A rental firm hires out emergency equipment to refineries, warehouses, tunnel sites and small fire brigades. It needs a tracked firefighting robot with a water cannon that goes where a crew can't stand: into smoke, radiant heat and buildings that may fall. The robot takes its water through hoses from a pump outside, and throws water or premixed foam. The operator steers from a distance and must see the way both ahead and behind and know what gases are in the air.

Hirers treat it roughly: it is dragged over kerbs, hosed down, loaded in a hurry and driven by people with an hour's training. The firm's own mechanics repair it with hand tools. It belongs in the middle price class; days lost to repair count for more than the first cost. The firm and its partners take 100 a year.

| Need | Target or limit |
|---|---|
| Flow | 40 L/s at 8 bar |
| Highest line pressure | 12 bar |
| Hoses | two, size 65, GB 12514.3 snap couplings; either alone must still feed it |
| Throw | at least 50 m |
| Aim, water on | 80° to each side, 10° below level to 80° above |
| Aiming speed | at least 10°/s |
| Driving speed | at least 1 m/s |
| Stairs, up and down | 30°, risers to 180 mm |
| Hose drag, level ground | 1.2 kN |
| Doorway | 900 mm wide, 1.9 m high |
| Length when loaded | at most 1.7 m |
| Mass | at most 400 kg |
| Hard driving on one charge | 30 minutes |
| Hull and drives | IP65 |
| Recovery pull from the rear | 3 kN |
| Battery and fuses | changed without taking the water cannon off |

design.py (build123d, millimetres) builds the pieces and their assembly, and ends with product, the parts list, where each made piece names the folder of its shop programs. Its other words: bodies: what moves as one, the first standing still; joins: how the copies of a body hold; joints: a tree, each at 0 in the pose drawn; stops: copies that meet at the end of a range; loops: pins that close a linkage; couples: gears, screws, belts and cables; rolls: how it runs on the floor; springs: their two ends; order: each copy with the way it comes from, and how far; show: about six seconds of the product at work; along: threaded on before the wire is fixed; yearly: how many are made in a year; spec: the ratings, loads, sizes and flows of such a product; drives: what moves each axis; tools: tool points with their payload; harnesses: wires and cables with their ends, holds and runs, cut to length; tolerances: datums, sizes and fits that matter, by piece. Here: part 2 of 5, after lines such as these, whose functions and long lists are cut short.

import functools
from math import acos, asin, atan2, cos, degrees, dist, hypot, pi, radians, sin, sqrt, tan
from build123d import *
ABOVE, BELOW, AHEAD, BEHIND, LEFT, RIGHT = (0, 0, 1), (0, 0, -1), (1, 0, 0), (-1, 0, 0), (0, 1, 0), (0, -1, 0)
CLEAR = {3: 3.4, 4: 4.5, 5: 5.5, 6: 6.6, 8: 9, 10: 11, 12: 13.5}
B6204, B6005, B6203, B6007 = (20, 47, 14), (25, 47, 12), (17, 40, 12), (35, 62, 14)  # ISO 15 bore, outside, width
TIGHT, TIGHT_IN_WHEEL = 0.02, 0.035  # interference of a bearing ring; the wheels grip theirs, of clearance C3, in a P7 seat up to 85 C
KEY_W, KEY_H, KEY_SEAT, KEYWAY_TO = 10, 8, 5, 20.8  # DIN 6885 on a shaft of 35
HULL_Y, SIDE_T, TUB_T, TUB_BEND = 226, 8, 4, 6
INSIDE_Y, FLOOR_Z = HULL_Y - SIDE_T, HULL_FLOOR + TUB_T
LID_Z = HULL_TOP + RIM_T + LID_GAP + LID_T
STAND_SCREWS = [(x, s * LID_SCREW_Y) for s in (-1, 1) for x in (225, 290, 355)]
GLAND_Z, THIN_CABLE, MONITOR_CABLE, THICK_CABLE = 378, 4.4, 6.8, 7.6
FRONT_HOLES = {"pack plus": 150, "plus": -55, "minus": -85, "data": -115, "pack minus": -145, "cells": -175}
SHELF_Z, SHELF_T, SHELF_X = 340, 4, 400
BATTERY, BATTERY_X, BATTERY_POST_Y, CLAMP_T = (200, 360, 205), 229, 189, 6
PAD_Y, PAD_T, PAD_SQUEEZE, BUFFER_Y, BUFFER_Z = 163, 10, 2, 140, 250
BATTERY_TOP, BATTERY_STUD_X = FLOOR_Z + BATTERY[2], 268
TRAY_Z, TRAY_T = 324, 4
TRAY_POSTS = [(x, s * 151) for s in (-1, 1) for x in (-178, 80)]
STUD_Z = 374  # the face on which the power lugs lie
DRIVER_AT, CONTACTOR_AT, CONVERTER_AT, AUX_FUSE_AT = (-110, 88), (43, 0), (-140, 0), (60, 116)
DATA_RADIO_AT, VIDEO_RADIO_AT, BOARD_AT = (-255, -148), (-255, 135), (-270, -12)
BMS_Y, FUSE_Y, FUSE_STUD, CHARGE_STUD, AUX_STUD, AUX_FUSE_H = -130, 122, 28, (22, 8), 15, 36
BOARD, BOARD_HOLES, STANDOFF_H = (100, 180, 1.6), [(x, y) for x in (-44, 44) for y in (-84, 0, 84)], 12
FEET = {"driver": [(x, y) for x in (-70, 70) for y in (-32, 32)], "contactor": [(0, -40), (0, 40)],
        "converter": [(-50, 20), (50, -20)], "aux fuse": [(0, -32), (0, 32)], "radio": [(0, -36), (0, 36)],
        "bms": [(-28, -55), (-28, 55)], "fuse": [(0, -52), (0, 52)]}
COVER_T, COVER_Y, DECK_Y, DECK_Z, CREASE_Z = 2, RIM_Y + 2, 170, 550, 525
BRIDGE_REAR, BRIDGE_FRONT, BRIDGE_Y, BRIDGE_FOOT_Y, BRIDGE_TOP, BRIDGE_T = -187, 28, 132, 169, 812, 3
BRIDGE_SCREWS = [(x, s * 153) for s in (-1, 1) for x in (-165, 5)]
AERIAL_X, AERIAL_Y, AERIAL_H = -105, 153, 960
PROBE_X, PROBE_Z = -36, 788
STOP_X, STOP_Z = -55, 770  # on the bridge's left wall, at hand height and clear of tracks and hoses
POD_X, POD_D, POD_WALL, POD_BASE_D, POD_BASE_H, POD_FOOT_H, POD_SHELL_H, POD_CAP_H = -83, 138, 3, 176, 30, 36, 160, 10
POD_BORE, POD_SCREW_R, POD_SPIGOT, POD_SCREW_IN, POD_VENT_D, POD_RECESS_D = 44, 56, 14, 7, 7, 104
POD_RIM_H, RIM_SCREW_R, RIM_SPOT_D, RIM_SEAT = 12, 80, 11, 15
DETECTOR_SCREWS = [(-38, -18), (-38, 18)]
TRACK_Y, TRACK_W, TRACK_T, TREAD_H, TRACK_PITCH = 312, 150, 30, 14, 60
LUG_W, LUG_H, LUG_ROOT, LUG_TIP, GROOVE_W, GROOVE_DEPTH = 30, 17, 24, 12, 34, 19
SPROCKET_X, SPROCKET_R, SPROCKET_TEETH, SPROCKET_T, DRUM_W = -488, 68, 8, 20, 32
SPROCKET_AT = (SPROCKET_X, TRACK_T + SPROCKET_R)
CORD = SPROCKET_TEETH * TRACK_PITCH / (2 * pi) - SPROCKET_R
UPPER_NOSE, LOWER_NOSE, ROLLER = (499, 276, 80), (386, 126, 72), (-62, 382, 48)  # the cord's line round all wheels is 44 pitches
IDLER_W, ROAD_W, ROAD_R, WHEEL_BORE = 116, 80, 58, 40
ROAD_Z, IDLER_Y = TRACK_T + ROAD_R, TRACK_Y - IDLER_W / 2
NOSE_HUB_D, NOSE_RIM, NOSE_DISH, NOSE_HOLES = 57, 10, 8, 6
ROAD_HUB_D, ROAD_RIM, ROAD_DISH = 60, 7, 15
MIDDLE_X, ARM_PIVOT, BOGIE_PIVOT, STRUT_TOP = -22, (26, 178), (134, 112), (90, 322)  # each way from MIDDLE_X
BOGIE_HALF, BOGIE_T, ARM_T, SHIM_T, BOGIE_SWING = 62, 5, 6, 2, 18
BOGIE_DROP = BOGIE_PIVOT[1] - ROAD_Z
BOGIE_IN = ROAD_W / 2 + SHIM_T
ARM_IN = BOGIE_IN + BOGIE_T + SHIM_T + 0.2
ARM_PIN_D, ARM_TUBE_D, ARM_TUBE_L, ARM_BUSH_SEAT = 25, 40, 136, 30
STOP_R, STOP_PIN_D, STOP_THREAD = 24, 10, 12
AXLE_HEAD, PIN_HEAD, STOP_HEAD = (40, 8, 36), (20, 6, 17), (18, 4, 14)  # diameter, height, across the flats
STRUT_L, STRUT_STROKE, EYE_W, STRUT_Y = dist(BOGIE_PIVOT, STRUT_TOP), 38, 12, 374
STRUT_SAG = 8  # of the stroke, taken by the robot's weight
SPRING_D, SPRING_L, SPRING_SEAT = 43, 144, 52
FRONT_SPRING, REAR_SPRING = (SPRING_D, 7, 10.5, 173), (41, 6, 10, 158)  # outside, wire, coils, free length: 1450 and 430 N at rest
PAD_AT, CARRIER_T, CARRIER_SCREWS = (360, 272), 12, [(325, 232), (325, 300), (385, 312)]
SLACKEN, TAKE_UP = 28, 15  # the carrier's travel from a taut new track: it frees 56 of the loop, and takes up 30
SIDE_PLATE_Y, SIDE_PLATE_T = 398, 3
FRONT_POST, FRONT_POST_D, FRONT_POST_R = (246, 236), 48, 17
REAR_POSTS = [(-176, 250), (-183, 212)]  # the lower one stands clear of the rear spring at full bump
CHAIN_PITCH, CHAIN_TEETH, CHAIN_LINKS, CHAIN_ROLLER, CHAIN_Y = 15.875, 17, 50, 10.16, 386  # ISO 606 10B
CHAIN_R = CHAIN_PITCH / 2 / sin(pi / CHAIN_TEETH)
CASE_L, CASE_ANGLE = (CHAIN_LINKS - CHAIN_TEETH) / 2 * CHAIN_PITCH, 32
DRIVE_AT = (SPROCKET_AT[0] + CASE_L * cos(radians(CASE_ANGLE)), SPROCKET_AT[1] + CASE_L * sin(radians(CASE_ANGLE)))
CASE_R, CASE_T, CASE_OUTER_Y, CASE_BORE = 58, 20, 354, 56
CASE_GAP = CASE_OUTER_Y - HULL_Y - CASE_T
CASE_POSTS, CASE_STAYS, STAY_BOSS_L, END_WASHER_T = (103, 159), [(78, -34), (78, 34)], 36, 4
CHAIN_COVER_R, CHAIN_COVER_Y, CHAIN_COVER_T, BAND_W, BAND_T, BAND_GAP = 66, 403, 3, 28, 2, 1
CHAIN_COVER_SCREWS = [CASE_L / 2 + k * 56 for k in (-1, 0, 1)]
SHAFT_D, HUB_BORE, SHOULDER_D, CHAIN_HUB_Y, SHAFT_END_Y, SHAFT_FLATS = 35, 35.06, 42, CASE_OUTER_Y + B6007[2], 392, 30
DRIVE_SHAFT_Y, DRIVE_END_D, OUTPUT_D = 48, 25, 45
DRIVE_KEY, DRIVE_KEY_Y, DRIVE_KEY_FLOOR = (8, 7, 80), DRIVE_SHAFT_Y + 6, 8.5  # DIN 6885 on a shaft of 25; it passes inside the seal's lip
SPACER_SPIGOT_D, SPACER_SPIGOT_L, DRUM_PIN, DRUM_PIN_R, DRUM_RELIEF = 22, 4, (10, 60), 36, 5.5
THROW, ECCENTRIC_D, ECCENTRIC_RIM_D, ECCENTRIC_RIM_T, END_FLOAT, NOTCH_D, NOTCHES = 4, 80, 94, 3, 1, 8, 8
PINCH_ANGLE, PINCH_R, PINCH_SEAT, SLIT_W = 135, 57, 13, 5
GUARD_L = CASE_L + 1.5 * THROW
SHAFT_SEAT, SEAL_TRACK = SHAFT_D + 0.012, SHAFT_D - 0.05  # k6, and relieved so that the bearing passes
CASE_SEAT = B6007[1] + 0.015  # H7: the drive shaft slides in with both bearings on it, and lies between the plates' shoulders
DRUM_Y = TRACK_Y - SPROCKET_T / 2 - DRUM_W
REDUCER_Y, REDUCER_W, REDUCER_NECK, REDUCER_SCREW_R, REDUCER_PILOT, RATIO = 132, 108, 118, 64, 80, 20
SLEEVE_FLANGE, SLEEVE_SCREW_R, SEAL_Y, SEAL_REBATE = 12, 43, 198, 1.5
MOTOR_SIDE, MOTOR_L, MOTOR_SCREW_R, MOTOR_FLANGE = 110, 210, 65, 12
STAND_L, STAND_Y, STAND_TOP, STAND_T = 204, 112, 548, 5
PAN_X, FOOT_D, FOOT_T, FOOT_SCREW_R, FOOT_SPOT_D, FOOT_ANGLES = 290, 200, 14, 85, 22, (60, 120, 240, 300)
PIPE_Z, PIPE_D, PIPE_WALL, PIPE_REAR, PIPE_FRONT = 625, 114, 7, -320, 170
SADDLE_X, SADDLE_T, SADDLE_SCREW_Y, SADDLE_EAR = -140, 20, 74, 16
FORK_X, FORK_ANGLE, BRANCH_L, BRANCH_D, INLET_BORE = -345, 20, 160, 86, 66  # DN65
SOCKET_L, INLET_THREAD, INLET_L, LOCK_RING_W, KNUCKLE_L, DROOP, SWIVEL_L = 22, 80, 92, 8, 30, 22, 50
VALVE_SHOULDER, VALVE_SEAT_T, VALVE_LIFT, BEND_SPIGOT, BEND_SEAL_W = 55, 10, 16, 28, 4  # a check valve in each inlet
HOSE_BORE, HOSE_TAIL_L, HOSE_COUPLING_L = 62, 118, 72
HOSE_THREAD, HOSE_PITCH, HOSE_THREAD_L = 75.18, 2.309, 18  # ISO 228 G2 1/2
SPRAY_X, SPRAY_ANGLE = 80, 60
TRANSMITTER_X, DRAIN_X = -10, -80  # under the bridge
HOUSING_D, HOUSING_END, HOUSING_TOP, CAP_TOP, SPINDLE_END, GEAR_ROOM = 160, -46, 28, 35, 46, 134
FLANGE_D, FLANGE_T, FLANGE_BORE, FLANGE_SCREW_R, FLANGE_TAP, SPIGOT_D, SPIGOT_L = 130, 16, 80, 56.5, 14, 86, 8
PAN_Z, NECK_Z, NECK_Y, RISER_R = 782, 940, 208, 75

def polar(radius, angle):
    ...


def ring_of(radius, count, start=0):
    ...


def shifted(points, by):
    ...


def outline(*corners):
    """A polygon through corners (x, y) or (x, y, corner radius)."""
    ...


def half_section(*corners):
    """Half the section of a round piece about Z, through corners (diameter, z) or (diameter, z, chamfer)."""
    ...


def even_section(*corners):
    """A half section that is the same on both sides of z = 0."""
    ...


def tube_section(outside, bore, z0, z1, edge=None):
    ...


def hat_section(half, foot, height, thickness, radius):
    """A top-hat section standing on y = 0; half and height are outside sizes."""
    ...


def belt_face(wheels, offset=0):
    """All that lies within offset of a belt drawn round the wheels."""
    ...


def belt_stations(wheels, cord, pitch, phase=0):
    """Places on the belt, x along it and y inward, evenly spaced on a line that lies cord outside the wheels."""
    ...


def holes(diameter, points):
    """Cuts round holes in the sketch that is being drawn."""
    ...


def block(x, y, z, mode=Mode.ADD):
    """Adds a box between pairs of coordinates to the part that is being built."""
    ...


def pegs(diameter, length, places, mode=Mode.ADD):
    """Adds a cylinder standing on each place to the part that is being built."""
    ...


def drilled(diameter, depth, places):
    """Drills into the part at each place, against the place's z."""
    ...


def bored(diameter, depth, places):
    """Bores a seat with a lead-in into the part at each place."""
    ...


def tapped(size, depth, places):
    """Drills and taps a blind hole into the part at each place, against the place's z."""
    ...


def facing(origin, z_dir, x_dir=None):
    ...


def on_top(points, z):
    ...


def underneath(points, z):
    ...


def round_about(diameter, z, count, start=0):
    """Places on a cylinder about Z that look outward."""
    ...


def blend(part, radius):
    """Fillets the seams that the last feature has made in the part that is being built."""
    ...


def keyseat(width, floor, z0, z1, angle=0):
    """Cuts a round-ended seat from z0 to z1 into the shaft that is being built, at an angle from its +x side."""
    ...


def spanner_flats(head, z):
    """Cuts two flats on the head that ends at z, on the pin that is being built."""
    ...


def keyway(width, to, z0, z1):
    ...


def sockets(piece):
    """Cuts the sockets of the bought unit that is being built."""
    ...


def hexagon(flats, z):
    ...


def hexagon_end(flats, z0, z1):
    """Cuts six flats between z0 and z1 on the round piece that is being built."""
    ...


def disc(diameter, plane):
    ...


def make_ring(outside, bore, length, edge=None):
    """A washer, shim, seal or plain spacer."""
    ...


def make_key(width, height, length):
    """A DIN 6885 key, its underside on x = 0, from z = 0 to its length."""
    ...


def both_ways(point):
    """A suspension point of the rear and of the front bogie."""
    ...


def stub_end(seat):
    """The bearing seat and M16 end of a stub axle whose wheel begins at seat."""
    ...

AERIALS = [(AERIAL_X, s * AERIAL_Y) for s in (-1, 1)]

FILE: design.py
# ---------------------------------------------------------------- bridge and pod

RIM_SCREWS = ring_of(RIM_SCREW_R, 4, 45)


def bridge_half(side):
    """The bridge is too deep for the brake in one, so its halves are welded under the pod"""
    height = BRIDGE_TOP - DECK_Z
    with BuildPart() as part:
        extrude(Plane.YZ.offset(BRIDGE_REAR) * hat_section(BRIDGE_Y, BRIDGE_FOOT_Y, height, BRIDGE_T, BRIDGE_T),
                BRIDGE_FRONT - BRIDGE_REAR)
        drilled(CLEAR[8], BRIDGE_T, on_top(BRIDGE_SCREWS, BRIDGE_T))
        drilled(12.5, BRIDGE_T, on_top(AERIALS, BRIDGE_T) + [facing((PROBE_X, -BRIDGE_Y, PROBE_Z - DECK_Z), (0, -1, 0))])
        drilled(POD_BORE, BRIDGE_T, [Pos(POD_X, 0, height)])
        drilled(CLEAR[6], BRIDGE_T, on_top(shifted(ring_of(POD_SCREW_R, 4, 45) + RIM_SCREWS, (POD_X, 0)), height))
        drilled(22.5, BRIDGE_T, [facing((STOP_X, BRIDGE_Y, STOP_Z - DECK_Z), LEFT)])  # IEC 60947 hole of the stop button
        split(bisect_by=Plane((0, 0, 0), z_dir=(0, side, 0)))
    return part.part


def make_bridge_right():
    return bridge_half(-1)


def make_bridge_left():
    return bridge_half(1)


@functools.cache
def make_bridge_end():
    half, height = BRIDGE_Y - BRIDGE_T, BRIDGE_TOP - DECK_Z - BRIDGE_T
    with BuildPart() as part:
        with BuildSketch():
            add(outline((-half, 1), (half, 1), (half, height, 4), (-half, height, 4)))
            SlotCenterToCenter(2 * (PIPE_Z - DECK_Z), PIPE_D + 6, rotation=90, mode=Mode.SUBTRACT)
        extrude(amount=BRIDGE_T)
    return part.part


def make_pod_base():
    with BuildPart() as part:
        revolve(half_section((90, 0, 1), (POD_BASE_D, 0, 1), (POD_BASE_D, POD_RIM_H), (POD_D + 10, POD_BASE_H), (90, POD_BASE_H, 1)))
        drilled(CLEAR[6], POD_BASE_H, on_top(ring_of(POD_SCREW_R, 4, 45) + RIM_SCREWS, POD_BASE_H))
        pegs(RIM_SPOT_D, POD_BASE_H, on_top(RIM_SCREWS, RIM_SEAT), Mode.SUBTRACT)
    return part.part


POD_SPIGOT_D = POD_D - 2 * POD_WALL - 0.4


def make_pod_foot():
    top = POD_FOOT_H + POD_SPIGOT
    with BuildPart() as part:
        revolve(half_section((98, 0, 1), (POD_D, 0, 0.5), (POD_D, POD_FOOT_H, 1.5), (POD_SPIGOT_D, POD_FOOT_H),
                             (POD_SPIGOT_D, top, 1), (POD_BORE, top, 1), (POD_BORE, top - 6), (98, top - 6)))
        tapped(6, 16, underneath(ring_of(POD_SCREW_R, 4, 45), 0))
        tapped(4, 9, round_about(POD_SPIGOT_D, POD_FOOT_H + POD_SCREW_IN, 3, 60))
        drilled(CLEAR[4], 6, on_top(DETECTOR_SCREWS, top))
    return part.part


def make_pod_shell():
    with BuildPart() as part:
        revolve(tube_section(POD_D, POD_D - 2 * POD_WALL, 0, POD_SHELL_H))
        for z in (POD_SCREW_IN, POD_SHELL_H - POD_SCREW_IN):
            drilled(CLEAR[4], 6, round_about(POD_D, z, 3, 60))
        for z in (70, 120):
            drilled(POD_VENT_D, 6, round_about(POD_D, z, 4, 45))  # air for the gas cells
    return part.part


def pod_cap_section():
    return Plane.XZ * outline((0, -POD_SPIGOT), (POD_SPIGOT_D / 2 - 1, -POD_SPIGOT), (POD_SPIGOT_D / 2, 1 - POD_SPIGOT),
                              (POD_SPIGOT_D / 2, 0), (POD_D / 2, 0), (POD_D / 2, POD_CAP_H, 6), (0, POD_CAP_H))


def make_pod_cap():
    with BuildPart() as part:
        revolve(pod_cap_section())
        drilled(POD_RECESS_D, POD_SPIGOT, [Pos()])
        tapped(4, 9, round_about(POD_SPIGOT_D, -POD_SCREW_IN, 3, 60))
    return part.part


def make_gas_detector():
    with BuildPart() as part:
        block((-52, -24), (-30, 30), (0, 80))
        pegs(12, 12, on_top([(x, y) for x in (-45, -31) for y in (-18, 0, 18)], 80))
        block((-24, -6), (-12, 12), (56, 80))
        drilled(4, 10, underneath(DETECTOR_SCREWS, 0))
        sockets("Gas detector")
    return part.part


@functools.cache
def make_aerial_base():
    with BuildPart() as part:
        revolve(half_section((0, -13), (12, -13), (12, 0), (28, 0), (28, 62, 2), (0, 62)))
        sockets("Aerial base")
    return part.part


@functools.cache
def make_aerial_ferrule():
    with BuildPart() as part:
        revolve(half_section((0, 62), (20, 62), (18, 108), (10, 122), (8, 165), (0, 165)))
    return part.part


@functools.cache
def make_aerial_whip():
    with BuildPart() as part:
        revolve(half_section((0, 165), (4, 165), (4, 465), (12, 470), (12, 515), (3.5, 520), (3.5, AERIAL_H - 10),
                             (6, AERIAL_H - 10), (6, AERIAL_H, 1), (0, AERIAL_H)))
    return part.part


def make_probe_head():
    with BuildPart() as part:
        revolve(half_section((0, -13), (12, -13), (12, 0), (24, 0), (24, 32, 4), (0, 32)))
        pegs(18, 18, [facing((0, 0, 18), (0, -1, 0))])
        sockets("Probe head")
    return part.part


# ---------------------------------------------------------------- electrics

DRIVERS = [Pos(DRIVER_AT[0], s * DRIVER_AT[1], TRAY_Z) * Rot(0, 0, 90 - 90 * s) for s in (-1, 1)]
TRAY_SCREWS = [p for name, at in (("driver", (DRIVER_AT[0], -DRIVER_AT[1])), ("driver", DRIVER_AT),
                                  ("contactor", CONTACTOR_AT), ("converter", CONVERTER_AT), ("aux fuse", AUX_FUSE_AT),
                                  ("radio", DATA_RADIO_AT), ("radio", VIDEO_RADIO_AT)) for p in shifted(FEET[name], at)]
BOARD_Z = TRAY_Z - TRAY_T + STANDOFF_H


def make_tray():
    left = [(93, 163, 8), (-200, 163, 8), (-200, 194, 8), (-332, 194, 8)]
    with BuildPart() as part:
        with BuildSketch():
            add(outline(*left, *[(x, -y, r) for x, y, r in left[::-1]]))
            holes(CLEAR[6], TRAY_POSTS)
            holes(4, TRAY_SCREWS)
            holes(4.2, shifted(BOARD_HOLES, BOARD_AT))
        extrude(amount=TRAY_T)
    return part.part


def make_controller_board():
    with BuildPart() as part:
        with BuildSketch():
            Rectangle(*BOARD[:2])
            holes(3.2, BOARD_HOLES)
        extrude(amount=BOARD[2])
    return part.part


def make_battery_clamp():
    with BuildPart() as part:
        with BuildSketch():
            RectangleRounded(36, 2 * BATTERY_POST_Y + 18, 5)
            holes(CLEAR[6], [(0, -BATTERY_POST_Y), (0, BATTERY_POST_Y)])
        extrude(amount=CLAMP_T)
    return part.part


def make_battery_pad():
    with BuildPart() as part:
        with BuildSketch():
            RectangleRounded(36, 30, 3)
        extrude(amount=PAD_T)
    return part.part


def make_battery():
    studs = [(BATTERY_STUD_X - BATTERY_X, FRONT_HOLES[name]) for name in ("pack plus", "pack minus")]
    with BuildPart() as part:
        with BuildSketch():
            RectangleRounded(*BATTERY[:2], 8)
        extrude(amount=BATTERY[2])
        pegs(22, STUD_Z - BATTERY_TOP, on_top(studs, BATTERY[2]))
        pegs(8, 14, on_top(studs, STUD_Z - FLOOR_Z))
        block((25, 50), (-180, -164), (BATTERY[2], GLAND_Z - FLOOR_Z + 8))
        with BuildSketch(Plane.XY.offset(BATTERY[2])):  # two handles, folded flat
            with GridLocations(110, 1, 2, 1):
                RectangleRounded(56, 130, 14)
                RectangleRounded(40, 114, 6, mode=Mode.SUBTRACT)
        extrude(amount=8)
    return part.part


def cased(feet, x, y, height, studs=(), stud=8, fins=0, piece=None):
    """A bought electrical unit: a case on a foot plate 3 thick, with terminal studs or cooling fins on top."""
    xs, ys = [p[0] + d for p in feet for d in (-5, 5)] + list(x), [p[1] + d for p in feet for d in (-5, 5)] + list(y)
    with BuildPart() as part:
        block(x, y, (0, height))
        fillet(part.edges().filter_by(Axis.Z), 3)
        block((min(xs), max(xs)), (min(ys), max(ys)), (0, 3))
        drilled(CLEAR[4], 3, on_top(feet, 3))
        if studs:
            pegs(stud, 16, on_top(studs, height))
        for k in range(fins):
            block(x, (y[1] - 8 * k - 9, y[1] - 8 * k - 4), (height - 5, height), Mode.SUBTRACT)
        if piece:
            sockets(piece)
    return part.part


DRIVER_STUDS = {"plus": (16, -30), "minus": (-16, -30)}
CONTACTOR_STUDS = {"plus in": (19, 18), "minus in": (19, -18), "plus": (-19, 18), "minus": (-19, -18)}


@functools.cache
def make_servo_driver():
    return cased(FEET["driver"], (-64, 64), (-44, 44), STUD_Z - TRAY_Z, DRIVER_STUDS.values(), 6, fins=7, piece="Servo driver")


def make_contactor():
    return cased(FEET["contactor"], (-32, 32), (-32, 32), STUD_Z - TRAY_Z, CONTACTOR_STUDS.values())


def make_converter():
    return cased(FEET["converter"], (-44, 44), (-28, 28), 38, fins=6)


def make_aux_fuse():
    return cased(FEET["aux fuse"], (-12, 12), (-25, 25), AUX_FUSE_H, [(0, -AUX_STUD), (0, AUX_STUD)], 6)


def make_radio(piece):
    return cased(FEET["radio"], (-35, 35), (-30, 30), 48, fins=7, piece=piece)


def make_battery_manager():
    with BuildPart() as part:
        add(cased(FEET["bms"], (-20, 30), (-62, 62), STUD_Z - SHELF_Z,
                  [(0, FRONT_HOLES[name] - BMS_Y) for name in ("minus", "pack minus")]))
        for name in ("data", "cells"):
            y = FRONT_HOLES[name] - BMS_Y
            block((0, 24), (y - 13, y + 13), (STUD_Z - SHELF_Z, GLAND_Z - SHELF_Z + 8))
        sockets("Battery manager")
    return part.part


def make_main_fuse():
    with BuildPart() as part:
        add(cased(FEET["fuse"], (-16, 32), (-44, 44), STUD_Z - SHELF_Z, [(0, -FUSE_STUD), (0, FUSE_STUD)]))
        pegs(5, 12, on_top([CHARGE_STUD], STUD_Z - SHELF_Z))
    return part.part


# ---------------------------------------------------------------- track drive: z is the distance from the middle plane

MOTOR_AXIS = facing((REDUCER_NECK, 0, REDUCER_Y - REDUCER_W / 2), (1, 0, 0), (0, 0, 1))
KEY_FLOOR = SHAFT_D / 2 - KEY_SEAT
SPROCKET_KEY_L = 80
HEXAGON_Y, SHAFT_TIP_Y = CHAIN_HUB_Y - 1, SHAFT_END_Y - 1.5  # both stop short, so that the end screw clamps the stack
DRUM_PINS = [polar(DRUM_PIN_R, s * 2.5 * 360 / SPROCKET_TEETH) for s in (-1, 1)]  # share the sprocket's torque over the whole key


@functools.cache
def make_reducer():
    with BuildPart() as part:
        block((-58, 58), (-58, 58), (REDUCER_Y - REDUCER_W, REDUCER_Y))
        chamfer(part.edges().filter_by(Axis.Z), 4)
        pegs(REDUCER_PILOT - 0.05, 4, [Pos(0, 0, REDUCER_Y)])
        pegs(100, REDUCER_NECK, [MOTOR_AXIS * Rot(180, 0, 0)])
        with BuildSketch(Plane(MOTOR_AXIS)):
            RectangleRounded(MOTOR_SIDE, MOTOR_SIDE, 6)
        extrude(amount=-20)
        drilled(95, 5, [MOTOR_AXIS])
        drilled(32.2, REDUCER_NECK, [MOTOR_AXIS])
        drilled(OUTPUT_D + 0.1, REDUCER_W - 10, [Pos(0, 0, REDUCER_Y + 4)])
        drilled(OUTPUT_D + 16, 12.1, [Pos(0, 0, REDUCER_Y - 9.95)])
        drilled(8, 20, on_top(ring_of(REDUCER_SCREW_R, 4, 45), REDUCER_Y))
        drilled(8, 20, [MOTOR_AXIS * p for p in on_top(ring_of(MOTOR_SCREW_R, 4, 45), 0)])
    return part.part


@functools.cache
def make_reducer_output():
    start, floor, mouth, bore = REDUCER_Y - REDUCER_W + 14, DRIVE_SHAFT_Y - 3, REDUCER_Y + 4, DRIVE_END_D + 0.03
    with BuildPart() as part:
        revolve(half_section((0, start), (OUTPUT_D, start, 1), (OUTPUT_D, mouth, 1), (bore, mouth, 1), (bore, floor), (0, floor)))
        revolve(tube_section(OUTPUT_D + 15, OUTPUT_D, REDUCER_Y - 22, REDUCER_Y - 10))
        keyway(DRIVE_KEY[0], DRIVE_KEY_FLOOR + DRIVE_KEY[1] + 0.3, floor, mouth)
    return part.part


@functools.cache
def make_reducer_input():
    end = OUTPUT_D / 2 + 0.5 - REDUCER_NECK
    with BuildPart() as part:
        revolve(half_section((0, end), (32, end), (32, -8), (19, -8, 0.5), (19, -45), (0, -45)))
        keyway(6, 12.3, -45, -8)
    return part.part


@functools.cache
def make_track_motor():
    with BuildPart() as part:
        with BuildSketch():
            RectangleRounded(MOTOR_SIDE, MOTOR_SIDE, 6)
            holes(CLEAR[8], ring_of(MOTOR_SCREW_R, 4, 45))
        extrude(amount=MOTOR_FLANGE)
        with BuildSketch() as stator:
            Rectangle(MOTOR_SIDE, MOTOR_SIDE)
            chamfer(stator.vertices(), 29)
        extrude(amount=MOTOR_L - 30)
        pegs(96, MOTOR_L, [Pos()])
        pegs(94.95, 4, underneath([(0, 0)], 0))
        block((40, 61), (-14, 14), (100, 150))
        block((40, 61), (-9, 9), (MOTOR_L - 26, MOTOR_L - 6))
        drilled(19.1, 170, underneath([(0, 0)], -4))
    return part.part


@functools.cache
def make_motor_shaft():
    with BuildPart() as part:
        revolve(tube_section(19, 0, -44, 166, 0.5))
        add(Pos(6, 0, -40) * make_key(6, 6, 28))
    return part.part


@functools.cache
def make_shaft_sleeve():
    flange, end = REDUCER_Y + SLEEVE_FLANGE, HULL_Y + 4
    with BuildPart() as part:
        revolve(half_section((REDUCER_PILOT, REDUCER_Y, 0.5), (146, REDUCER_Y, 1), (146, flange, 1), (104, flange),
                             (104, INSIDE_Y - SEAL_REBATE), (97, INSIDE_Y - SEAL_REBATE), (97, INSIDE_Y),
                             (CASE_BORE - 0.05, INSIDE_Y), (CASE_BORE - 0.05, end, 1),
                             (SHAFT_D + 0.2, end, 0.5), (SHAFT_D + 0.2, SEAL_Y + 7), (52, SEAL_Y + 7),  # keeps grit from the lip
                             (52, SEAL_Y - 1, 0.5), (66, SEAL_Y - 1), (66, REDUCER_Y + 5), (REDUCER_PILOT, REDUCER_Y + 5)))
        drilled(CLEAR[8], SLEEVE_FLANGE, on_top(ring_of(REDUCER_SCREW_R, 4, 45), flange))
        tapped(8, 20, on_top(ring_of(SLEEVE_SCREW_R, 6), INSIDE_Y))
    return part.part


SHAFT_TIP = [(SHAFT_SEAT, HEXAGON_Y - 1), (SHAFT_D - 1, HEXAGON_Y), (SHAFT_D - 1, SHAFT_TIP_Y, 2), (0, SHAFT_TIP_Y)]


@functools.cache
def make_drive_shaft():
    seat, inner = SHAFT_SEAT, HULL_Y + CASE_T
    with BuildPart() as part:
        revolve(half_section((0, DRIVE_SHAFT_Y), (DRIVE_END_D, DRIVE_SHAFT_Y, 2), (DRIVE_END_D, SEAL_Y - 24), (SEAL_TRACK, SEAL_Y - 6),
                             (SEAL_TRACK, inner - B6007[2] - 2), (seat, inner - B6007[2]), (seat, inner), (SHOULDER_D, inner, 0.5),
                             (SHOULDER_D, CASE_OUTER_Y, 0.5), (seat, CASE_OUTER_Y), *SHAFT_TIP))
        keyseat(DRIVE_KEY[0], DRIVE_KEY_FLOOR, DRIVE_KEY_Y, DRIVE_KEY_Y + DRIVE_KEY[2])
        hexagon_end(SHAFT_FLATS, HEXAGON_Y, SHAFT_TIP_Y)
        tapped(10, 22, [Pos(0, 0, SHAFT_TIP_Y)])
    return part.part


@functools.cache
def make_sprocket_shaft():
    seat, inner = SHAFT_SEAT, HULL_Y + CASE_T
    with BuildPart() as part:
        revolve(half_section((0, inner - B6007[2]), (seat, inner - B6007[2], 1), (seat, inner), (SHOULDER_D, inner, 0.5),
                             (SHOULDER_D, DRUM_Y, 0.5), (seat, DRUM_Y), *SHAFT_TIP))
        keyseat(KEY_W, KEY_FLOOR, TRACK_Y - SPROCKET_KEY_L / 2, TRACK_Y + SPROCKET_KEY_L / 2)
        hexagon_end(SHAFT_FLATS, HEXAGON_Y, SHAFT_TIP_Y)
        tapped(10, 22, [Pos(0, 0, SHAFT_TIP_Y)])
    return part.part


ECCENTRIC_AT, SPACERS_AT = (CASE_L + THROW, 0), [(x, 0) for x in CASE_POSTS]


def case_face(radius, length=CASE_L):
    return belt_face([(0, 0, radius), (length, 0, radius)])


def on_slit(side, along, across=0):
    """A point of a case plate, measured from the eccentric along its slit, and across it toward the screw's head."""
    spot = Vector(along, -across).rotate(Axis.Z, PINCH_ANGLE)
    return ECCENTRIC_AT[0] + spot.X, side * spot.Y


def pinch_seat(side):
    x, y = polar(1, side * (PINCH_ANGLE - 90))
    return facing((*on_slit(side, PINCH_R, PINCH_SEAT), CASE_T / 2), (x, y, 0))


def case_blank(side):
    notch = [(*on_slit(side, PINCH_R - 6.5, PINCH_SEAT), 1), on_slit(side, 2 * PINCH_R, PINCH_SEAT), on_slit(side, PINCH_R - 6.5, CASE_R)]
    with BuildPart() as part:
        with BuildSketch():
            add(case_face(CASE_R))
            add(outline(*notch), mode=Mode.SUBTRACT)
            holes(CASE_BORE, [(0, 0)])
            holes(ECCENTRIC_D, [ECCENTRIC_AT])
        extrude(amount=CASE_T)
    return part.part


def case_plate(side, seat_depth):
    """A plate of the chain case, its slit on that side of the x axis."""
    with BuildPart() as part:
        add(case_blank(side))
        bored(CASE_SEAT, seat_depth, [Pos(0, 0, CASE_T)])
        bored(ECCENTRIC_D, CASE_T, on_top([ECCENTRIC_AT], CASE_T))
        drilled(SPACER_SPIGOT_D, SPACER_SPIGOT_L + 0.5, on_top(SPACERS_AT, CASE_T))
        slit = outline(*[on_slit(side, along, s * SLIT_W / 2) for along, s in ((0, -1), (2 * CASE_R, -1), (2 * CASE_R, 1), (0, 1))])
        extrude(slit, CASE_T, mode=Mode.SUBTRACT)
        drilled(CLEAR[6], PINCH_SEAT, [pinch_seat(side)])
        tapped(6, 33, [pinch_seat(side)])
    return part.part


def inner_case_plate(way):
    with BuildPart() as part:
        add(case_plate(-way, B6007[2]))
        drilled(CLEAR[8], CASE_T, on_top(ring_of(SLEEVE_SCREW_R, 6, way * CASE_ANGLE), CASE_T))
        drilled(CLEAR[10], CASE_T, on_top(CASE_STAYS, CASE_T))
        drilled(12, CASE_T, on_top(SPACERS_AT, CASE_T))
    return part.part


def make_right_case_plate():
    return inner_case_plate(-1)


def make_left_case_plate():
    return inner_case_plate(1)


def outer_case_plate(way):
    with BuildPart() as part:
        add(case_plate(way, B6007[2] + END_FLOAT / 2))
        drilled(CLEAR[12], CASE_T, on_top(SPACERS_AT, CASE_T))
        drilled(8, CASE_T, on_top([(x, 0) for x in CHAIN_COVER_SCREWS], CASE_T))
    return part.part


def make_right_outer_plate():
    return outer_case_plate(-1)


def make_left_outer_plate():
    return outer_case_plate(1)


ECCENTRIC_FACE = -END_FLOAT - ECCENTRIC_RIM_T
ECCENTRIC_NOTCHES = ring_of(ECCENTRIC_RIM_D / 2, NOTCHES)  # for a hook spanner; read against the slit, they set both eccentrics alike


def eccentric_section(bore):
    body = ECCENTRIC_D - 0.04
    return half_section((bore, ECCENTRIC_FACE), (ECCENTRIC_RIM_D, ECCENTRIC_FACE, 0.5), (ECCENTRIC_RIM_D, -END_FLOAT), (body, -END_FLOAT),
                        (body, CASE_T, 1), (bore, CASE_T))


@functools.cache
def make_eccentric():
    with BuildPart() as part:
        revolve(eccentric_section(0))
        mouth = underneath([(-THROW, 0)], ECCENTRIC_FACE)
        drilled(CASE_BORE, CASE_T - ECCENTRIC_FACE, mouth)
        bored(B6007[1] - TIGHT, B6007[2] - ECCENTRIC_FACE, mouth)
        drilled(NOTCH_D, ECCENTRIC_RIM_T, underneath(ECCENTRIC_NOTCHES, ECCENTRIC_FACE))
    return part.part


@functools.cache
def make_chain_cover():
    with BuildPart() as part:
        with BuildSketch():
            add(case_face(CHAIN_COVER_R))
            holes(CLEAR[8], [(x, 0) for x in CHAIN_COVER_SCREWS])
        extrude(amount=CHAIN_COVER_T)
    return part.part


def make_chain_guard():
    """A band round the chain, welded behind the cover."""
    with BuildPart() as part:
        with BuildSketch():
            add(case_face(CASE_R, GUARD_L))
            add(case_face(CASE_R - BAND_T, GUARD_L), mode=Mode.SUBTRACT)
            with Locations((GUARD_L / 2, -CASE_R)):
                Rectangle(BAND_GAP, 4 * BAND_T, mode=Mode.SUBTRACT)
        extrude(amount=BAND_W)
    return part.part


@functools.cache
def make_case_spacer():
    spigot, end = SPACER_SPIGOT_D - 0.03, CASE_GAP / 2 + SPACER_SPIGOT_L
    with BuildPart() as part:
        revolve(even_section((36, CASE_GAP / 2, 0.5), (spigot, CASE_GAP / 2), (spigot, end, 0.5), (CLEAR[12], end, 0.5)))
    return part.part


def make_cover_spacer():
    return make_ring(18, CLEAR[8], CHAIN_COVER_Y - CASE_OUTER_Y - CASE_T, 0.5)


def make_end_washer():
    return make_ring(45, CLEAR[10], END_WASHER_T)


@functools.cache
def make_chain_wheel():
    with BuildPart() as part:
        with BuildSketch(Plane.XY.offset(CHAIN_Y)):
            Circle(CHAIN_R + 4)
            with PolarLocations(CHAIN_R, CHAIN_TEETH):
                add(belt_face([(0, 0, CHAIN_ROLLER / 2 + 0.1), (8, 0, 8.5)]), mode=Mode.SUBTRACT)
        extrude(amount=4.5, both=True)
        revolve(half_section((0, CHAIN_HUB_Y), (43, CHAIN_HUB_Y), (43, CHAIN_HUB_Y + 1), (54, CHAIN_HUB_Y + 1),
                             (54, SHAFT_END_Y), (0, SHAFT_END_Y)))
        extrude(hexagon(SHAFT_FLATS + 0.06, CHAIN_HUB_Y), SHAFT_END_Y - CHAIN_HUB_Y, mode=Mode.SUBTRACT)
    return part.part


@functools.cache
def make_chain():
    wheels = [(*SPROCKET_AT, CHAIN_R), (*DRIVE_AT, CHAIN_R)]
    phase = (90 - CASE_ANGLE) / 360 * CHAIN_TEETH * CHAIN_PITCH
    pins = belt_stations(wheels, CHAIN_TEETH * CHAIN_PITCH / (2 * pi) - CHAIN_R, CHAIN_PITCH, phase)
    with BuildPart() as part:
        with BuildSketch(Plane.XY.offset(4.85), Plane.XY.offset(-8.15)):
            add(belt_face(wheels, 7))
            add(belt_face(wheels, -7), mode=Mode.SUBTRACT)
        extrude(amount=3.3)
        with Locations(*pins):
            Cylinder(CHAIN_ROLLER / 2, 12)
    return part.part


def sprocket_blank():
    root = SPROCKET_R - GROOVE_DEPTH
    gap = outline((root, -LUG_TIP / 2, 3), (SPROCKET_R + 2, -LUG_ROOT / 2 - 2), (SPROCKET_R + 2, LUG_ROOT / 2 + 2),
                  (root, LUG_TIP / 2, 3))
    with BuildPart() as part:
        with BuildSketch() as star:
            Circle(SPROCKET_R)
            with PolarLocations(0, SPROCKET_TEETH):
                add(gap, mode=Mode.SUBTRACT)
            fillet([v for v in star.vertices() if hypot(v.X, v.Y) > SPROCKET_R - 0.01], 6)
            Circle(HUB_BORE / 2, mode=Mode.SUBTRACT)
        extrude(amount=SPROCKET_T)
    return part.part


@functools.cache
def make_sprocket():
    with BuildPart() as part:
        add(sprocket_blank())
        keyway(KEY_W, KEYWAY_TO, 0, SPROCKET_T)
        drilled(DRUM_PIN[0], SPROCKET_T, on_top(DRUM_PINS, SPROCKET_T))
    return part.part


@functools.cache
def make_sprocket_drum():
    rim = (GROOVE_W - SPROCKET_T) / 2
    with BuildPart() as part:
        revolve(half_section((HUB_BORE, 0, 0.5), (96, 0, 0.5), (96, rim), (2 * SPROCKET_R, rim, 1.5),
                             (2 * SPROCKET_R, DRUM_W - DRUM_RELIEF, 1.5), (43.5, DRUM_W - DRUM_RELIEF), (43.5, DRUM_W),
                             (HUB_BORE, DRUM_W, 0.5)))
        keyway(KEY_W, KEYWAY_TO, 0, DRUM_W)
        drilled(DRUM_PIN[0], DRUM_W, on_top(DRUM_PINS, DRUM_W))
    return part.part

# ---------------------------------------------------------------- track, wheels and suspension

ROAD_XS = [x + s * BOGIE_HALF for x, _ in both_ways(BOGIE_PIVOT) for s in (-1, 1)]
TRACK_WHEELS = [(*SPROCKET_AT, SPROCKET_R), (ROAD_XS[-1], ROAD_Z, ROAD_R), LOWER_NOSE, UPPER_NOSE, ROLLER]


@functools.cache
def make_track():
    lane = TRACK_W / 3
    groove = outline((-6, TREAD_H - TRACK_T), (6, TREAD_H - TRACK_T), (13, -TRACK_T - 2), (-13, -TRACK_T - 2))
    lug = outline((-LUG_ROOT / 2, -2), (LUG_ROOT / 2, -2), (LUG_TIP / 2, LUG_H), (-LUG_TIP / 2, LUG_H))
    with BuildPart() as part:
        for start, phase in ((-1.5 * lane, 30), (-0.5 * lane, 44), (0.5 * lane, 30)):  # the middle blocks are staggered
            with BuildSketch(Plane.XY.offset(start)):
                add(belt_face(TRACK_WHEELS, TRACK_T))
                add(belt_face(TRACK_WHEELS), mode=Mode.SUBTRACT)
                with Locations(*belt_stations(TRACK_WHEELS, CORD, TRACK_PITCH, phase)):
                    add(groove, mode=Mode.SUBTRACT)
            extrude(amount=lane)
        with BuildSketch():
            with Locations(*belt_stations(TRACK_WHEELS, CORD, TRACK_PITCH)):
                add(lug)
        extrude(amount=LUG_W / 2, both=True)
    return part.part


def wheel_section(radius, width, bearing, root=None):
    """Twin rims astride the track's lugs, with a bearing seat in each face."""
    seat, bore = width / 2 - bearing[2], bearing[1] - TIGHT_IN_WHEEL
    half = [(root or 2 * (radius - GROOVE_DEPTH), GROOVE_W / 2), (2 * radius, GROOVE_W / 2), (2 * radius, width / 2, 2),
            (bore, width / 2, 0.5), (bore, seat), (WHEEL_BORE, seat)]
    return even_section(*half)


@functools.cache
def make_road_wheel():
    with BuildPart() as part:
        revolve(wheel_section(ROAD_R, ROAD_W, B6204, ROAD_HUB_D))
        for z in (-ROAD_W / 2, ROAD_W / 2 - ROAD_DISH):
            revolve(tube_section(2 * (ROAD_R - ROAD_RIM), ROAD_HUB_D, z, z + ROAD_DISH), mode=Mode.SUBTRACT)
    return part.part


@functools.cache
def make_return_roller():
    with BuildPart() as part:
        revolve(wheel_section(ROLLER[2], IDLER_W, B6005))
    return part.part


def nose_holes(radius):
    """Diameter and places of the holes between a nose wheel's hub and the root of its groove."""
    inner, outer = NOSE_HUB_D / 2 + 2.5, radius - GROOVE_DEPTH - 2
    return outer - inner, ring_of((inner + outer) / 2, NOSE_HOLES, 35)


@functools.cache
def nose_wheel(radius):
    diameter, places = nose_holes(radius)
    with BuildPart() as part:
        revolve(wheel_section(radius, IDLER_W, B6005))
        revolve(tube_section(2 * (radius - NOSE_RIM), NOSE_HUB_D, IDLER_W / 2 - NOSE_DISH, IDLER_W / 2), mode=Mode.SUBTRACT)
        drilled(diameter, IDLER_W, on_top(places, IDLER_W / 2))
    return part.part


def make_upper_nose_wheel():
    return nose_wheel(UPPER_NOSE[2])


def make_lower_nose_wheel():
    return nose_wheel(LOWER_NOSE[2])


def make_idler_spacer():
    return make_ring(32, 26, IDLER_W - 2 * B6005[2], 0.3)


AXLE_COLLAR = IDLER_Y - HULL_Y - 2 * CARRIER_T


@functools.cache
def make_axle_collar():
    """Broad where the axle's nut clamps it to the carrier, narrow where it meets the inner ring."""
    bore = B6005[0] + 0.2
    with BuildPart() as part:
        revolve(half_section((bore, 0, 0.3), (AXLE_HEAD[0], 0, 0.3), (AXLE_HEAD[0], AXLE_COLLAR - 0.8), (32, AXLE_COLLAR - 0.8),
                             (32, AXLE_COLLAR), (bore, AXLE_COLLAR, 0.3)))
    return part.part


@functools.cache
def make_nose_axle():
    head, height, _ = AXLE_HEAD
    with BuildPart() as part:
        revolve(half_section((0, -height), (head, -height, 1), (head, 0), (B6005[0], 0), *stub_end(CARRIER_T + AXLE_COLLAR)))
        spanner_flats(AXLE_HEAD, 0)
    return part.part


@functools.cache
def make_road_axle():
    shoulder = ROAD_W / 2 - B6204[2]
    half = [(26, shoulder, 0.3), (B6204[0], shoulder), (B6204[0], BOGIE_IN, 0.5), (0, BOGIE_IN)]
    with BuildPart() as part:
        revolve(even_section(*half))
        tapped(8, 16, [Pos(0, 0, BOGIE_IN), *underneath([(0, 0)], -BOGIE_IN)])
    return part.part


CARRIER_REAR = 296


@functools.cache
def make_nose_carrier():
    (x1, z1, _), (x2, z2, _) = UPPER_NOSE, LOWER_NOSE
    with BuildPart() as part:
        with BuildSketch():
            add(outline((CARRIER_REAR, 205, 10), (x2, z2 - 46, 28), (x1 + 48, z1 + 8, 28), (420, 338, 20), (CARRIER_REAR, 330, 10)))
            holes(B6005[0], [(x1, z1), (x2, z2)])
            with Locations(*shifted(CARRIER_SCREWS, ((SLACKEN - TAKE_UP) / 2, 0))):
                SlotCenterToCenter(SLACKEN + TAKE_UP, CLEAR[10], mode=Mode.SUBTRACT)
        extrude(amount=CARRIER_T)
    return part.part


@functools.cache
def make_side_plate():
    with BuildPart() as part:
        with BuildSketch():
            add(outline((-236, 161, 4), (-58, 167, 10), (MIDDLE_X + 5, 124, 34), (28, 172, 10), (305, 184, 8), (333, 219, 20),
                        (394, 249, 8), (390, 345, 16), (0, 386), (-120, 369), (-250, 310)))
            holes(2 * CHAIN_COVER_R + 14, [DRIVE_AT])
            holes(2 * ROLLER[2] + 10, [(ROLLER[0], ROLLER[1] + 8)])
            holes(CLEAR[8], REAR_POSTS)
            holes(CLEAR[5], shifted(ring_of(FRONT_POST_R, 4), FRONT_POST))
        extrude(amount=SIDE_PLATE_T)
    return part.part


ARM_TIP = (BOGIE_PIVOT[0] - ARM_PIVOT[0], BOGIE_PIVOT[1] - ARM_PIVOT[1])


@functools.cache
def make_arm_plate():
    pin = (ARM_TIP[0], ARM_TIP[1] - STOP_R)
    with BuildPart() as part:
        with BuildSketch():
            add(belt_face([(0, 0, 25.5), (*ARM_TIP, 13)]))
            add(belt_face([(*ARM_TIP, 16), (*pin, 13)]))
            with Locations((0.48 * ARM_TIP[0], 0.48 * ARM_TIP[1])):
                SlotOverall(58, 15, rotation=degrees(atan2(ARM_TIP[1], ARM_TIP[0])), mode=Mode.SUBTRACT)
            holes(ARM_TUBE_D - 1.8, [(0, 0)])
            holes(12, [ARM_TIP])
            holes(STOP_THREAD, [pin])
        extrude(amount=ARM_T / 2, both=True)
    return part.part


def arm_tube_section(bore):
    return even_section((ARM_TUBE_D, ARM_IN), (ARM_TUBE_D - 2, ARM_IN), (ARM_TUBE_D - 2, ARM_TUBE_L / 2, 1),
                        (bore, ARM_TUBE_L / 2, 0.5 + (ARM_BUSH_SEAT - bore) / 2))


@functools.cache
def make_arm_tube():
    with BuildPart() as part:
        revolve(arm_tube_section(ARM_BUSH_SEAT))
    return part.part


@functools.cache
def flanged_bush(bore, seat, flange, length):
    """A bronze bush, 0.04 tight in its seat; its flange stands on z = 0."""
    with BuildPart() as part:
        revolve(half_section((bore, -length, 0.3), (seat + 0.04, -length, 0.5), (seat + 0.04, 0), (flange, 0),
                             (flange, SHIM_T, 0.3), (bore, SHIM_T, 0.5)))
    return part.part


def make_arm_bush():
    return flanged_bush(ARM_PIN_D, ARM_BUSH_SEAT, 38, 25)


def make_bogie_bush():
    return flanged_bush(12, 16, 22, BOGIE_T)


@functools.cache
def make_bogie_plate():
    axles = [(-BOGIE_HALF, -BOGIE_DROP), (BOGIE_HALF, -BOGIE_DROP)]
    reach = BOGIE_SWING - degrees(0.25 / STOP_R)
    with BuildPart() as part:
        with BuildSketch():
            add(belt_face([(*axles[0], 14), (*axles[1], 14), (0, 0, 17)]))
            holes(16, [(0, 0)])
            holes(8.4, axles)
            for s in (-1, 1):
                with Locations((s * 33, -17)):
                    SlotOverall(26, 13, rotation=-s * 15, mode=Mode.SUBTRACT)
            with BuildLine(mode=Mode.PRIVATE):
                swing = CenterArc((0, 0), STOP_R, -90 - reach, 2 * reach)
            SlotArc(swing, STOP_PIN_D + 0.5, mode=Mode.SUBTRACT)  # ends the bogie's swing
        extrude(amount=BOGIE_T / 2, both=True)
    return part.part


STRUT_NUT_Y = STRUT_Y + EYE_W / 2 + 0.2


@functools.cache
def make_bogie_pin():
    (head, height, _), neck, end = PIN_HEAD, -ARM_IN - ARM_T, STRUT_NUT_Y - TRACK_Y
    with BuildPart() as part:
        revolve(half_section((0, neck - height), (head, neck - height, 1), (head, neck), (11.95, neck), (11.95, end, 0.3), (8, end),
                             (8, end + 2), (10, end + 2), (10, end + 15, 1), (0, end + 15)))
        spanner_flats(PIN_HEAD, neck)
    return part.part


@functools.cache
def make_stop_pin():
    (head, height, _), end = STOP_HEAD, BOGIE_IN - ARM_IN - ARM_T
    with BuildPart() as part:
        revolve(half_section((0, end), (STOP_PIN_D - 0.04, end, 0.5), (STOP_PIN_D - 0.04, -ARM_T - 1), (STOP_THREAD, -ARM_T - 1, 0.6),
                             (STOP_THREAD, -1.5), (10.5, -1.5), (10.5, 0), (head, 0), (head, height, 0.5), (0, height)))
        spanner_flats(STOP_HEAD, height)
    return part.part


def damper_eye(z):
    with Locations((0, 0, z)):
        Cylinder(12, EYE_W, rotation=(90, 0, 0))
        Cylinder(6, EYE_W + 2, rotation=(90, 0, 0), mode=Mode.SUBTRACT)


PISTON_AT, PISTON_L, DAMPER_THREAD = 108, 10, 28


@functools.cache
def make_damper_rod():
    with BuildPart() as part:
        revolve(half_section((0, 9), (10, 9), (10, SPRING_SEAT - 4), (SPRING_D, SPRING_SEAT - 4), (SPRING_D, SPRING_SEAT),
                             (28, SPRING_SEAT), (28, SPRING_SEAT + 5), (10, SPRING_SEAT + 5), (10, PISTON_AT), (19.9, PISTON_AT),
                             (19.9, PISTON_AT + PISTON_L), (0, PISTON_AT + PISTON_L)))
        damper_eye(0)
    return part.part


@functools.cache
def make_damper_tube():
    seat, gland = SPRING_SEAT + SPRING_L, PISTON_AT - STRUT_SAG
    floor = gland + PISTON_L + STRUT_STROKE
    with BuildPart() as part:
        revolve(half_section((0, floor), (20, floor), (20, gland), (10.1, gland), (10.1, gland - 8),
                             (27, gland - 8, 1), (27, seat - 20), (DAMPER_THREAD, seat - 20), (DAMPER_THREAD, seat + 6), (10, seat + 6),
                             (10, STRUT_L - 9), (0, STRUT_L - 9)))
        damper_eye(STRUT_L)
    return part.part


def spring_room(outside, wire, *_):
    return make_ring(outside, outside - 2 * wire, SPRING_L)


def make_spring():
    return spring_room(*FRONT_SPRING)


def make_rear_spring():
    return spring_room(*REAR_SPRING)


# ---------------------------------------------------------------- fixed waterway

FOOT_SCREWS = [polar(FOOT_SCREW_R, angle) for angle in FOOT_ANGLES]
BASE_TOP = PAN_Z - SPINDLE_END - STAND_TOP
FLANGE_SCREWS = ring_of(FLANGE_SCREW_R, 6, 30)


def spindle_seat(place):
    """Bores and taps the flange that a spindle is bolted to, in the casting that is being built."""
    bored(SPIGOT_D, SPIGOT_L + 0.5, [place])
    tapped(6, FLANGE_TAP, [place * p for p in on_top(FLANGE_SCREWS, 0)])


def make_monitor_stand():
    height = STAND_TOP - LID_Z
    with BuildPart() as part:
        extrude(Plane.YZ * hat_section(STAND_Y, HULL_Y - 2, height, STAND_T, 6), STAND_L / 2, both=True)
        drilled(7, STAND_T, on_top(shifted(STAND_SCREWS, (-PAN_X, 0)), STAND_T))
        drilled(CLEAR[12], STAND_T, on_top(FOOT_SCREWS, height))
    return part.part


@functools.cache
def make_stand_end():
    half, height = STAND_Y - STAND_T, STAND_TOP - LID_Z - STAND_T
    with BuildPart() as part:
        extrude(outline((-half, 0), (half, 0), (half, height, 7), (-half, height, 7)), STAND_T)
    return part.part


def base_body():
    """The outside of the monitor's base: a column on a round foot, with a branch to the rear."""
    branch = Plane((0, 0, PIPE_Z - STAND_TOP), (0, 0, -1), (-1, 0, 0))
    with BuildPart() as part:
        revolve(half_section((0, 0), (FOOT_D, 0), (FOOT_D, FOOT_T), (120, FOOT_T + 3), (120, 140),
                             (112, BASE_TOP - FLANGE_T - 6), (FLANGE_D, BASE_TOP - FLANGE_T), (FLANGE_D, BASE_TOP), (0, BASE_TOP)))
        fillet(part.edges().filter_by(GeomType.CIRCLE).filter_by_position(Axis.Z, FOOT_T + 2, FOOT_T + 4), 5)
        loft([disc(96, branch), disc(PIPE_D, branch.offset(PAN_X - PIPE_FRONT))])
        blend(part, 3)
    return part.part


def base_waterway(past=0):
    branch = Plane((0, 0, PIPE_Z - STAND_TOP), (0, 0, -1), (-1, 0, 0))
    reach, bore = PAN_X - PIPE_FRONT, PIPE_D - 2 * PIPE_WALL
    with BuildPart() as part:
        revolve(half_section((0, 10), (104, 10, 8), (104, 139), (FLANGE_BORE, BASE_TOP - FLANGE_T), (FLANGE_BORE, BASE_TOP + past),
                             (0, BASE_TOP + past)))
        revolve(branch * half_section((0, 0), (82, 0), (bore, reach), (bore, reach + past + 1), (0, reach + past + 1)),
                Axis(branch.origin, branch.z_dir))
    return part.part


def make_monitor_base():
    with BuildPart() as part:
        add(base_body())
        add(base_waterway(), mode=Mode.SUBTRACT)
        drilled(CLEAR[12], 20, on_top(FOOT_SCREWS, 20))
        drilled(FOOT_SPOT_D, 8, on_top(FOOT_SCREWS, FOOT_T + 7))
        spindle_seat(Pos(0, 0, BASE_TOP))
    return part.part


BRANCHES = [facing((0, 0, 0), (-cos(radians(FORK_ANGLE)), s * sin(radians(FORK_ANGLE)), 0), (0, 0, 1)) for s in (-1, 1)]


def fork_body(wall=0, past=0):
    """The outside of the fork, or with a wall its waterway, which runs past the three ends."""
    trunk, front = Plane((0, 0, 0), (0, 1, 0), (-1, 0, 0)), FORK_X - PIPE_REAR - past
    with BuildPart() as part:
        revolve(trunk * half_section((0, front), (PIPE_D - 2 * wall, front), (PIPE_D - 2 * wall, 62 - wall / 3),
                                     (40 - 2 * wall, 128 - wall), (0, 128 - wall)), Axis.X)
        pegs(BRANCH_D - 2 * wall, BRANCH_L + past - 10, [branch * Pos(0, 0, 10) for branch in BRANCHES])
    return part.part


def make_fork():
    with BuildPart() as part:
        add(fork_body())
        add(fork_body(PIPE_WALL, 1), mode=Mode.SUBTRACT)
    return part.part


SPRAYS = [facing((SPRAY_X, s * y, z), (0, s * y, z), (1, 0, 0)) for s in (-1, 1) for z, y in [polar(PIPE_D / 2, SPRAY_ANGLE)]]
TAPPING, DRAIN = Pos(TRANSMITTER_X, 0, PIPE_D / 2), facing((DRAIN_X, 0, -PIPE_D / 2), BELOW, AHEAD)


def make_feed_pipe():
    with BuildPart() as part:
        with BuildSketch(Plane.YZ.offset(PIPE_REAR)):
            Circle(PIPE_D / 2)
            Circle(PIPE_D / 2 - PIPE_WALL, mode=Mode.SUBTRACT)
        extrude(amount=PIPE_FRONT - PIPE_REAR)
        drilled(12, 10, [*SPRAYS, TAPPING, DRAIN])  # M12 x 1.5
    return part.part


@functools.cache
def make_spray_head():
    with BuildPart() as part:
        revolve(half_section((0, -7), (12, -7), (12, 14, 3), (0, 14)))
        extrude(hexagon(16, 0), 7)
        drilled(2, 3, [Pos(0, 0, 14)])
    return part.part


def make_drain_valve():
    """Empties the waterway behind the check valves when the pressure is off."""
    with BuildPart() as part:
        revolve(half_section((0, -1), (8, -1), (8, -7), (12, -7), (12, 10, 1), (0, 10)))
        extrude(hexagon(16, 0), 7)
        drilled(5, 8, [Pos(0, 0, 10)])
    return part.part


def make_pressure_transmitter():
    with BuildPart() as part:
        revolve(half_section((0, -7), (12, -7), (12, 8), (21, 8), (21, 56, 2), (0, 56)))
        extrude(hexagon(22, 0), 8)
        pegs(13, 14, [facing((0, 0, 46), LEFT)])
        sockets("Pressure transmitter")
    return part.part


def make_pipe_saddle():
    right = [(SADDLE_SCREW_Y + 14, 0), (SADDLE_SCREW_Y + 14, SADDLE_EAR, 3), (56, SADDLE_EAR, 5), (52, 42, 2)]
    with BuildPart() as part:
        with BuildSketch():
            add(outline(*right, *[(-c[0], *c[1:]) for c in right[::-1]]))
            holes(PIPE_D, [(0, PIPE_Z - DECK_Z)])
        extrude(amount=SADDLE_T / 2, both=True)
        drilled(CLEAR[8], SADDLE_EAR, [facing((s * SADDLE_SCREW_Y, SADDLE_EAR, 0), (0, 1, 0)) for s in (-1, 1)])
    return part.part


@functools.cache
def make_inlet_socket():
    with BuildPart() as part:
        revolve(half_section((INLET_BORE, 0, 3), (BRANCH_D, 0), (BRANCH_D, SOCKET_L, 0.5), (INLET_THREAD - 3, SOCKET_L),
                             (INLET_THREAD - 3, SOCKET_L + 4), (INLET_THREAD, SOCKET_L + 4), (INLET_THREAD, SOCKET_L + 20, 1.5),
                             (INLET_BORE, SOCKET_L + 20, 0.5)))
    return part.part


def threaded_mouth(bore):
    """The corners of an M80 x 2 mouth with its gasket seat, from the bore out to the face at z = 0."""
    return [(bore, 22.5), (INLET_THREAD + 1, 22.5), (INLET_THREAD + 1, 18), (INLET_THREAD, 18), (INLET_THREAD, 0, 1)]


@functools.cache
def make_inlet_body():
    seal, seat = INLET_L - BEND_SEAL_W, VALVE_SHOULDER
    with BuildPart() as part:
        revolve(half_section((90, 0, 1), (90, 24), (102, 28), (102, 42), (96, 42), (96, 50), (102, 50), (102, 76), (96, 76),
                             (96, 82), (102, 82), (102, INLET_L, 1), (81.8, INLET_L, 0.5), (81.8, seal), (INLET_THREAD, seal),
                             (INLET_THREAD, seat + 4), (INLET_THREAD + 1, seat + 4), (INLET_THREAD + 1, seat), (INLET_BORE, seat),
                             (INLET_BORE, seat - 3), (86, seat - 3), (86, 27), (INLET_BORE, 27), *threaded_mouth(INLET_BORE)))
    return part.part


VALVE_GUIDE, LOCK_NOTCHES = 26, ring_of(52, 4, 45)


@functools.cache
def make_valve_seat():
    with BuildPart() as part:
        revolve(tube_section(INLET_THREAD, 58, 0, VALVE_SEAT_T, 0.5))
        block((-30, 30), (-2, 2), (2, VALVE_SEAT_T - 1))
        pegs(14, VALVE_GUIDE - 2, [Pos(0, 0, 2)])
        Hole(4.05)
    return part.part


@functools.cache
def make_valve_poppet():
    head = VALVE_GUIDE + VALVE_LIFT
    with BuildPart() as part:
        revolve(half_section((0, -7), (62, -3), (62, 0), (8, 0), (8, head), (12, head), (12, head + 3, 1), (0, head + 3)))
    return part.part


@functools.cache
def make_lock_ring():
    """Locks the swivel bend with its droop downward, and shuts its O-ring in."""
    with BuildPart() as part:
        revolve(half_section((INLET_THREAD, 0), (102, 0, 1), (102, LOCK_RING_W, 1), (INLET_THREAD, LOCK_RING_W, 1)))
        drilled(NOTCH_D, LOCK_RING_W, on_top(LOCK_NOTCHES, LOCK_RING_W))
    return part.part


KNUCKLE = Pos(0, 0, KNUCKLE_L) * Rot(0, -DROOP, 0)
KNUCKLE_BOSSES, NIPPLE = [facing((0, s * 53, KNUCKLE_L), (0, s, 0)) for s in (-1, 1)], KNUCKLE * round_about(88, 26, 1)[0]


@functools.cache
def make_swivel_bend():
    with BuildPart() as part:
        revolve(half_section((0, -BEND_SPIGOT), (INLET_THREAD, -BEND_SPIGOT, 1), (INLET_THREAD, -14), (77, -14), (77, -7),
                             (INLET_THREAD, -7), (INLET_THREAD, 1), (92, 1), (92, KNUCKLE_L), (0, KNUCKLE_L)))
        pegs(88, 34, [KNUCKLE])
        with BuildPart(mode=Mode.ADD):
            with Locations(Pos(0, 0, KNUCKLE_L) * Rot(0, -DROOP / 2, 0)):
                Sphere(51)
                Box(110, 110, 36, mode=Mode.INTERSECT)
        pegs(26, 10, [boss * Rot(180, 0, 0) for boss in KNUCKLE_BOSSES])
        drilled(HOSE_BORE, BEND_SPIGOT + KNUCKLE_L + 10, [Pos(0, 0, KNUCKLE_L + 10)])
        pegs(74.1, 40, [KNUCKLE * Pos(0, 0, 4)], Mode.SUBTRACT)
        drilled(12, 10, KNUCKLE_BOSSES)
        drilled(8, 6.5, [NIPPLE])
    return part.part


@functools.cache
def make_swivel_plug():
    with BuildPart() as part:
        revolve(half_section((0, -9), (12, -9, 1), (12, 0), (18, 0), (18, 4, 1), (0, 4)))
        extrude(hexagon(6, 4), -5, mode=Mode.SUBTRACT)
    return part.part


@functools.cache
def make_grease_nipple():
    with BuildPart() as part:
        extrude(hexagon(11, 0), 5)
        revolve(half_section((0, -5.5), (8, -5.5), (8, 5), (4.5, 10), (6.5, 11), (6.5, 14, 1.2), (0, 14)))
    return part.part


@functools.cache
def make_swivel_spigot():
    with BuildPart() as part:
        revolve(half_section((HOSE_BORE, 4), (74, 4), (74, 34.1), (92, 34.1, 2), (92, SWIVEL_L, 2), (INLET_THREAD, SWIVEL_L),
                             (INLET_THREAD, SWIVEL_L + 20), (HOSE_BORE, SWIVEL_L + 20)))
    return part.part


@functools.cache
def make_hose_tail():
    shoulder, end = HOSE_TAIL_L, HOSE_TAIL_L + HOSE_THREAD_L
    ribs = [corner for z in (40, 66, 92) for corner in ((88, z), (84, z), (84, z + 6), (88, z + 6))]
    with BuildPart() as part:
        revolve(half_section((88, 0, 1), *ribs, (88, shoulder, 1), (71.5, shoulder), (71.5, shoulder + 4), (HOSE_THREAD, shoulder + 4),
                             (HOSE_THREAD, end, 1.5), (HOSE_BORE, end, 0.5), *threaded_mouth(HOSE_BORE)))
    return part.part


@functools.cache
def make_hose_coupling():
    """Takes the male half of a GB 12514.3 snap coupling, size 65, behind three sprung pawls."""
    end, seat = HOSE_COUPLING_L, HOSE_THREAD_L + 2.5
    with BuildPart() as part:
        revolve(half_section((HOSE_THREAD, 0, 1), (88, 0, 1), (88, 30), (94, 34), (94, end - 22), (100, end - 22, 1), (100, end, 4),
                             (69.5, end, 2), (69.5, end - 34), (HOSE_BORE, end - 34), (HOSE_BORE, seat), (HOSE_THREAD, seat)))
        for k in range(3):
            revolve(Rot(0, 0, 120 * k) * half_section((65, end - 16), (71, end - 16), (71, end - 7)), revolution_arc=30)
    return part.part
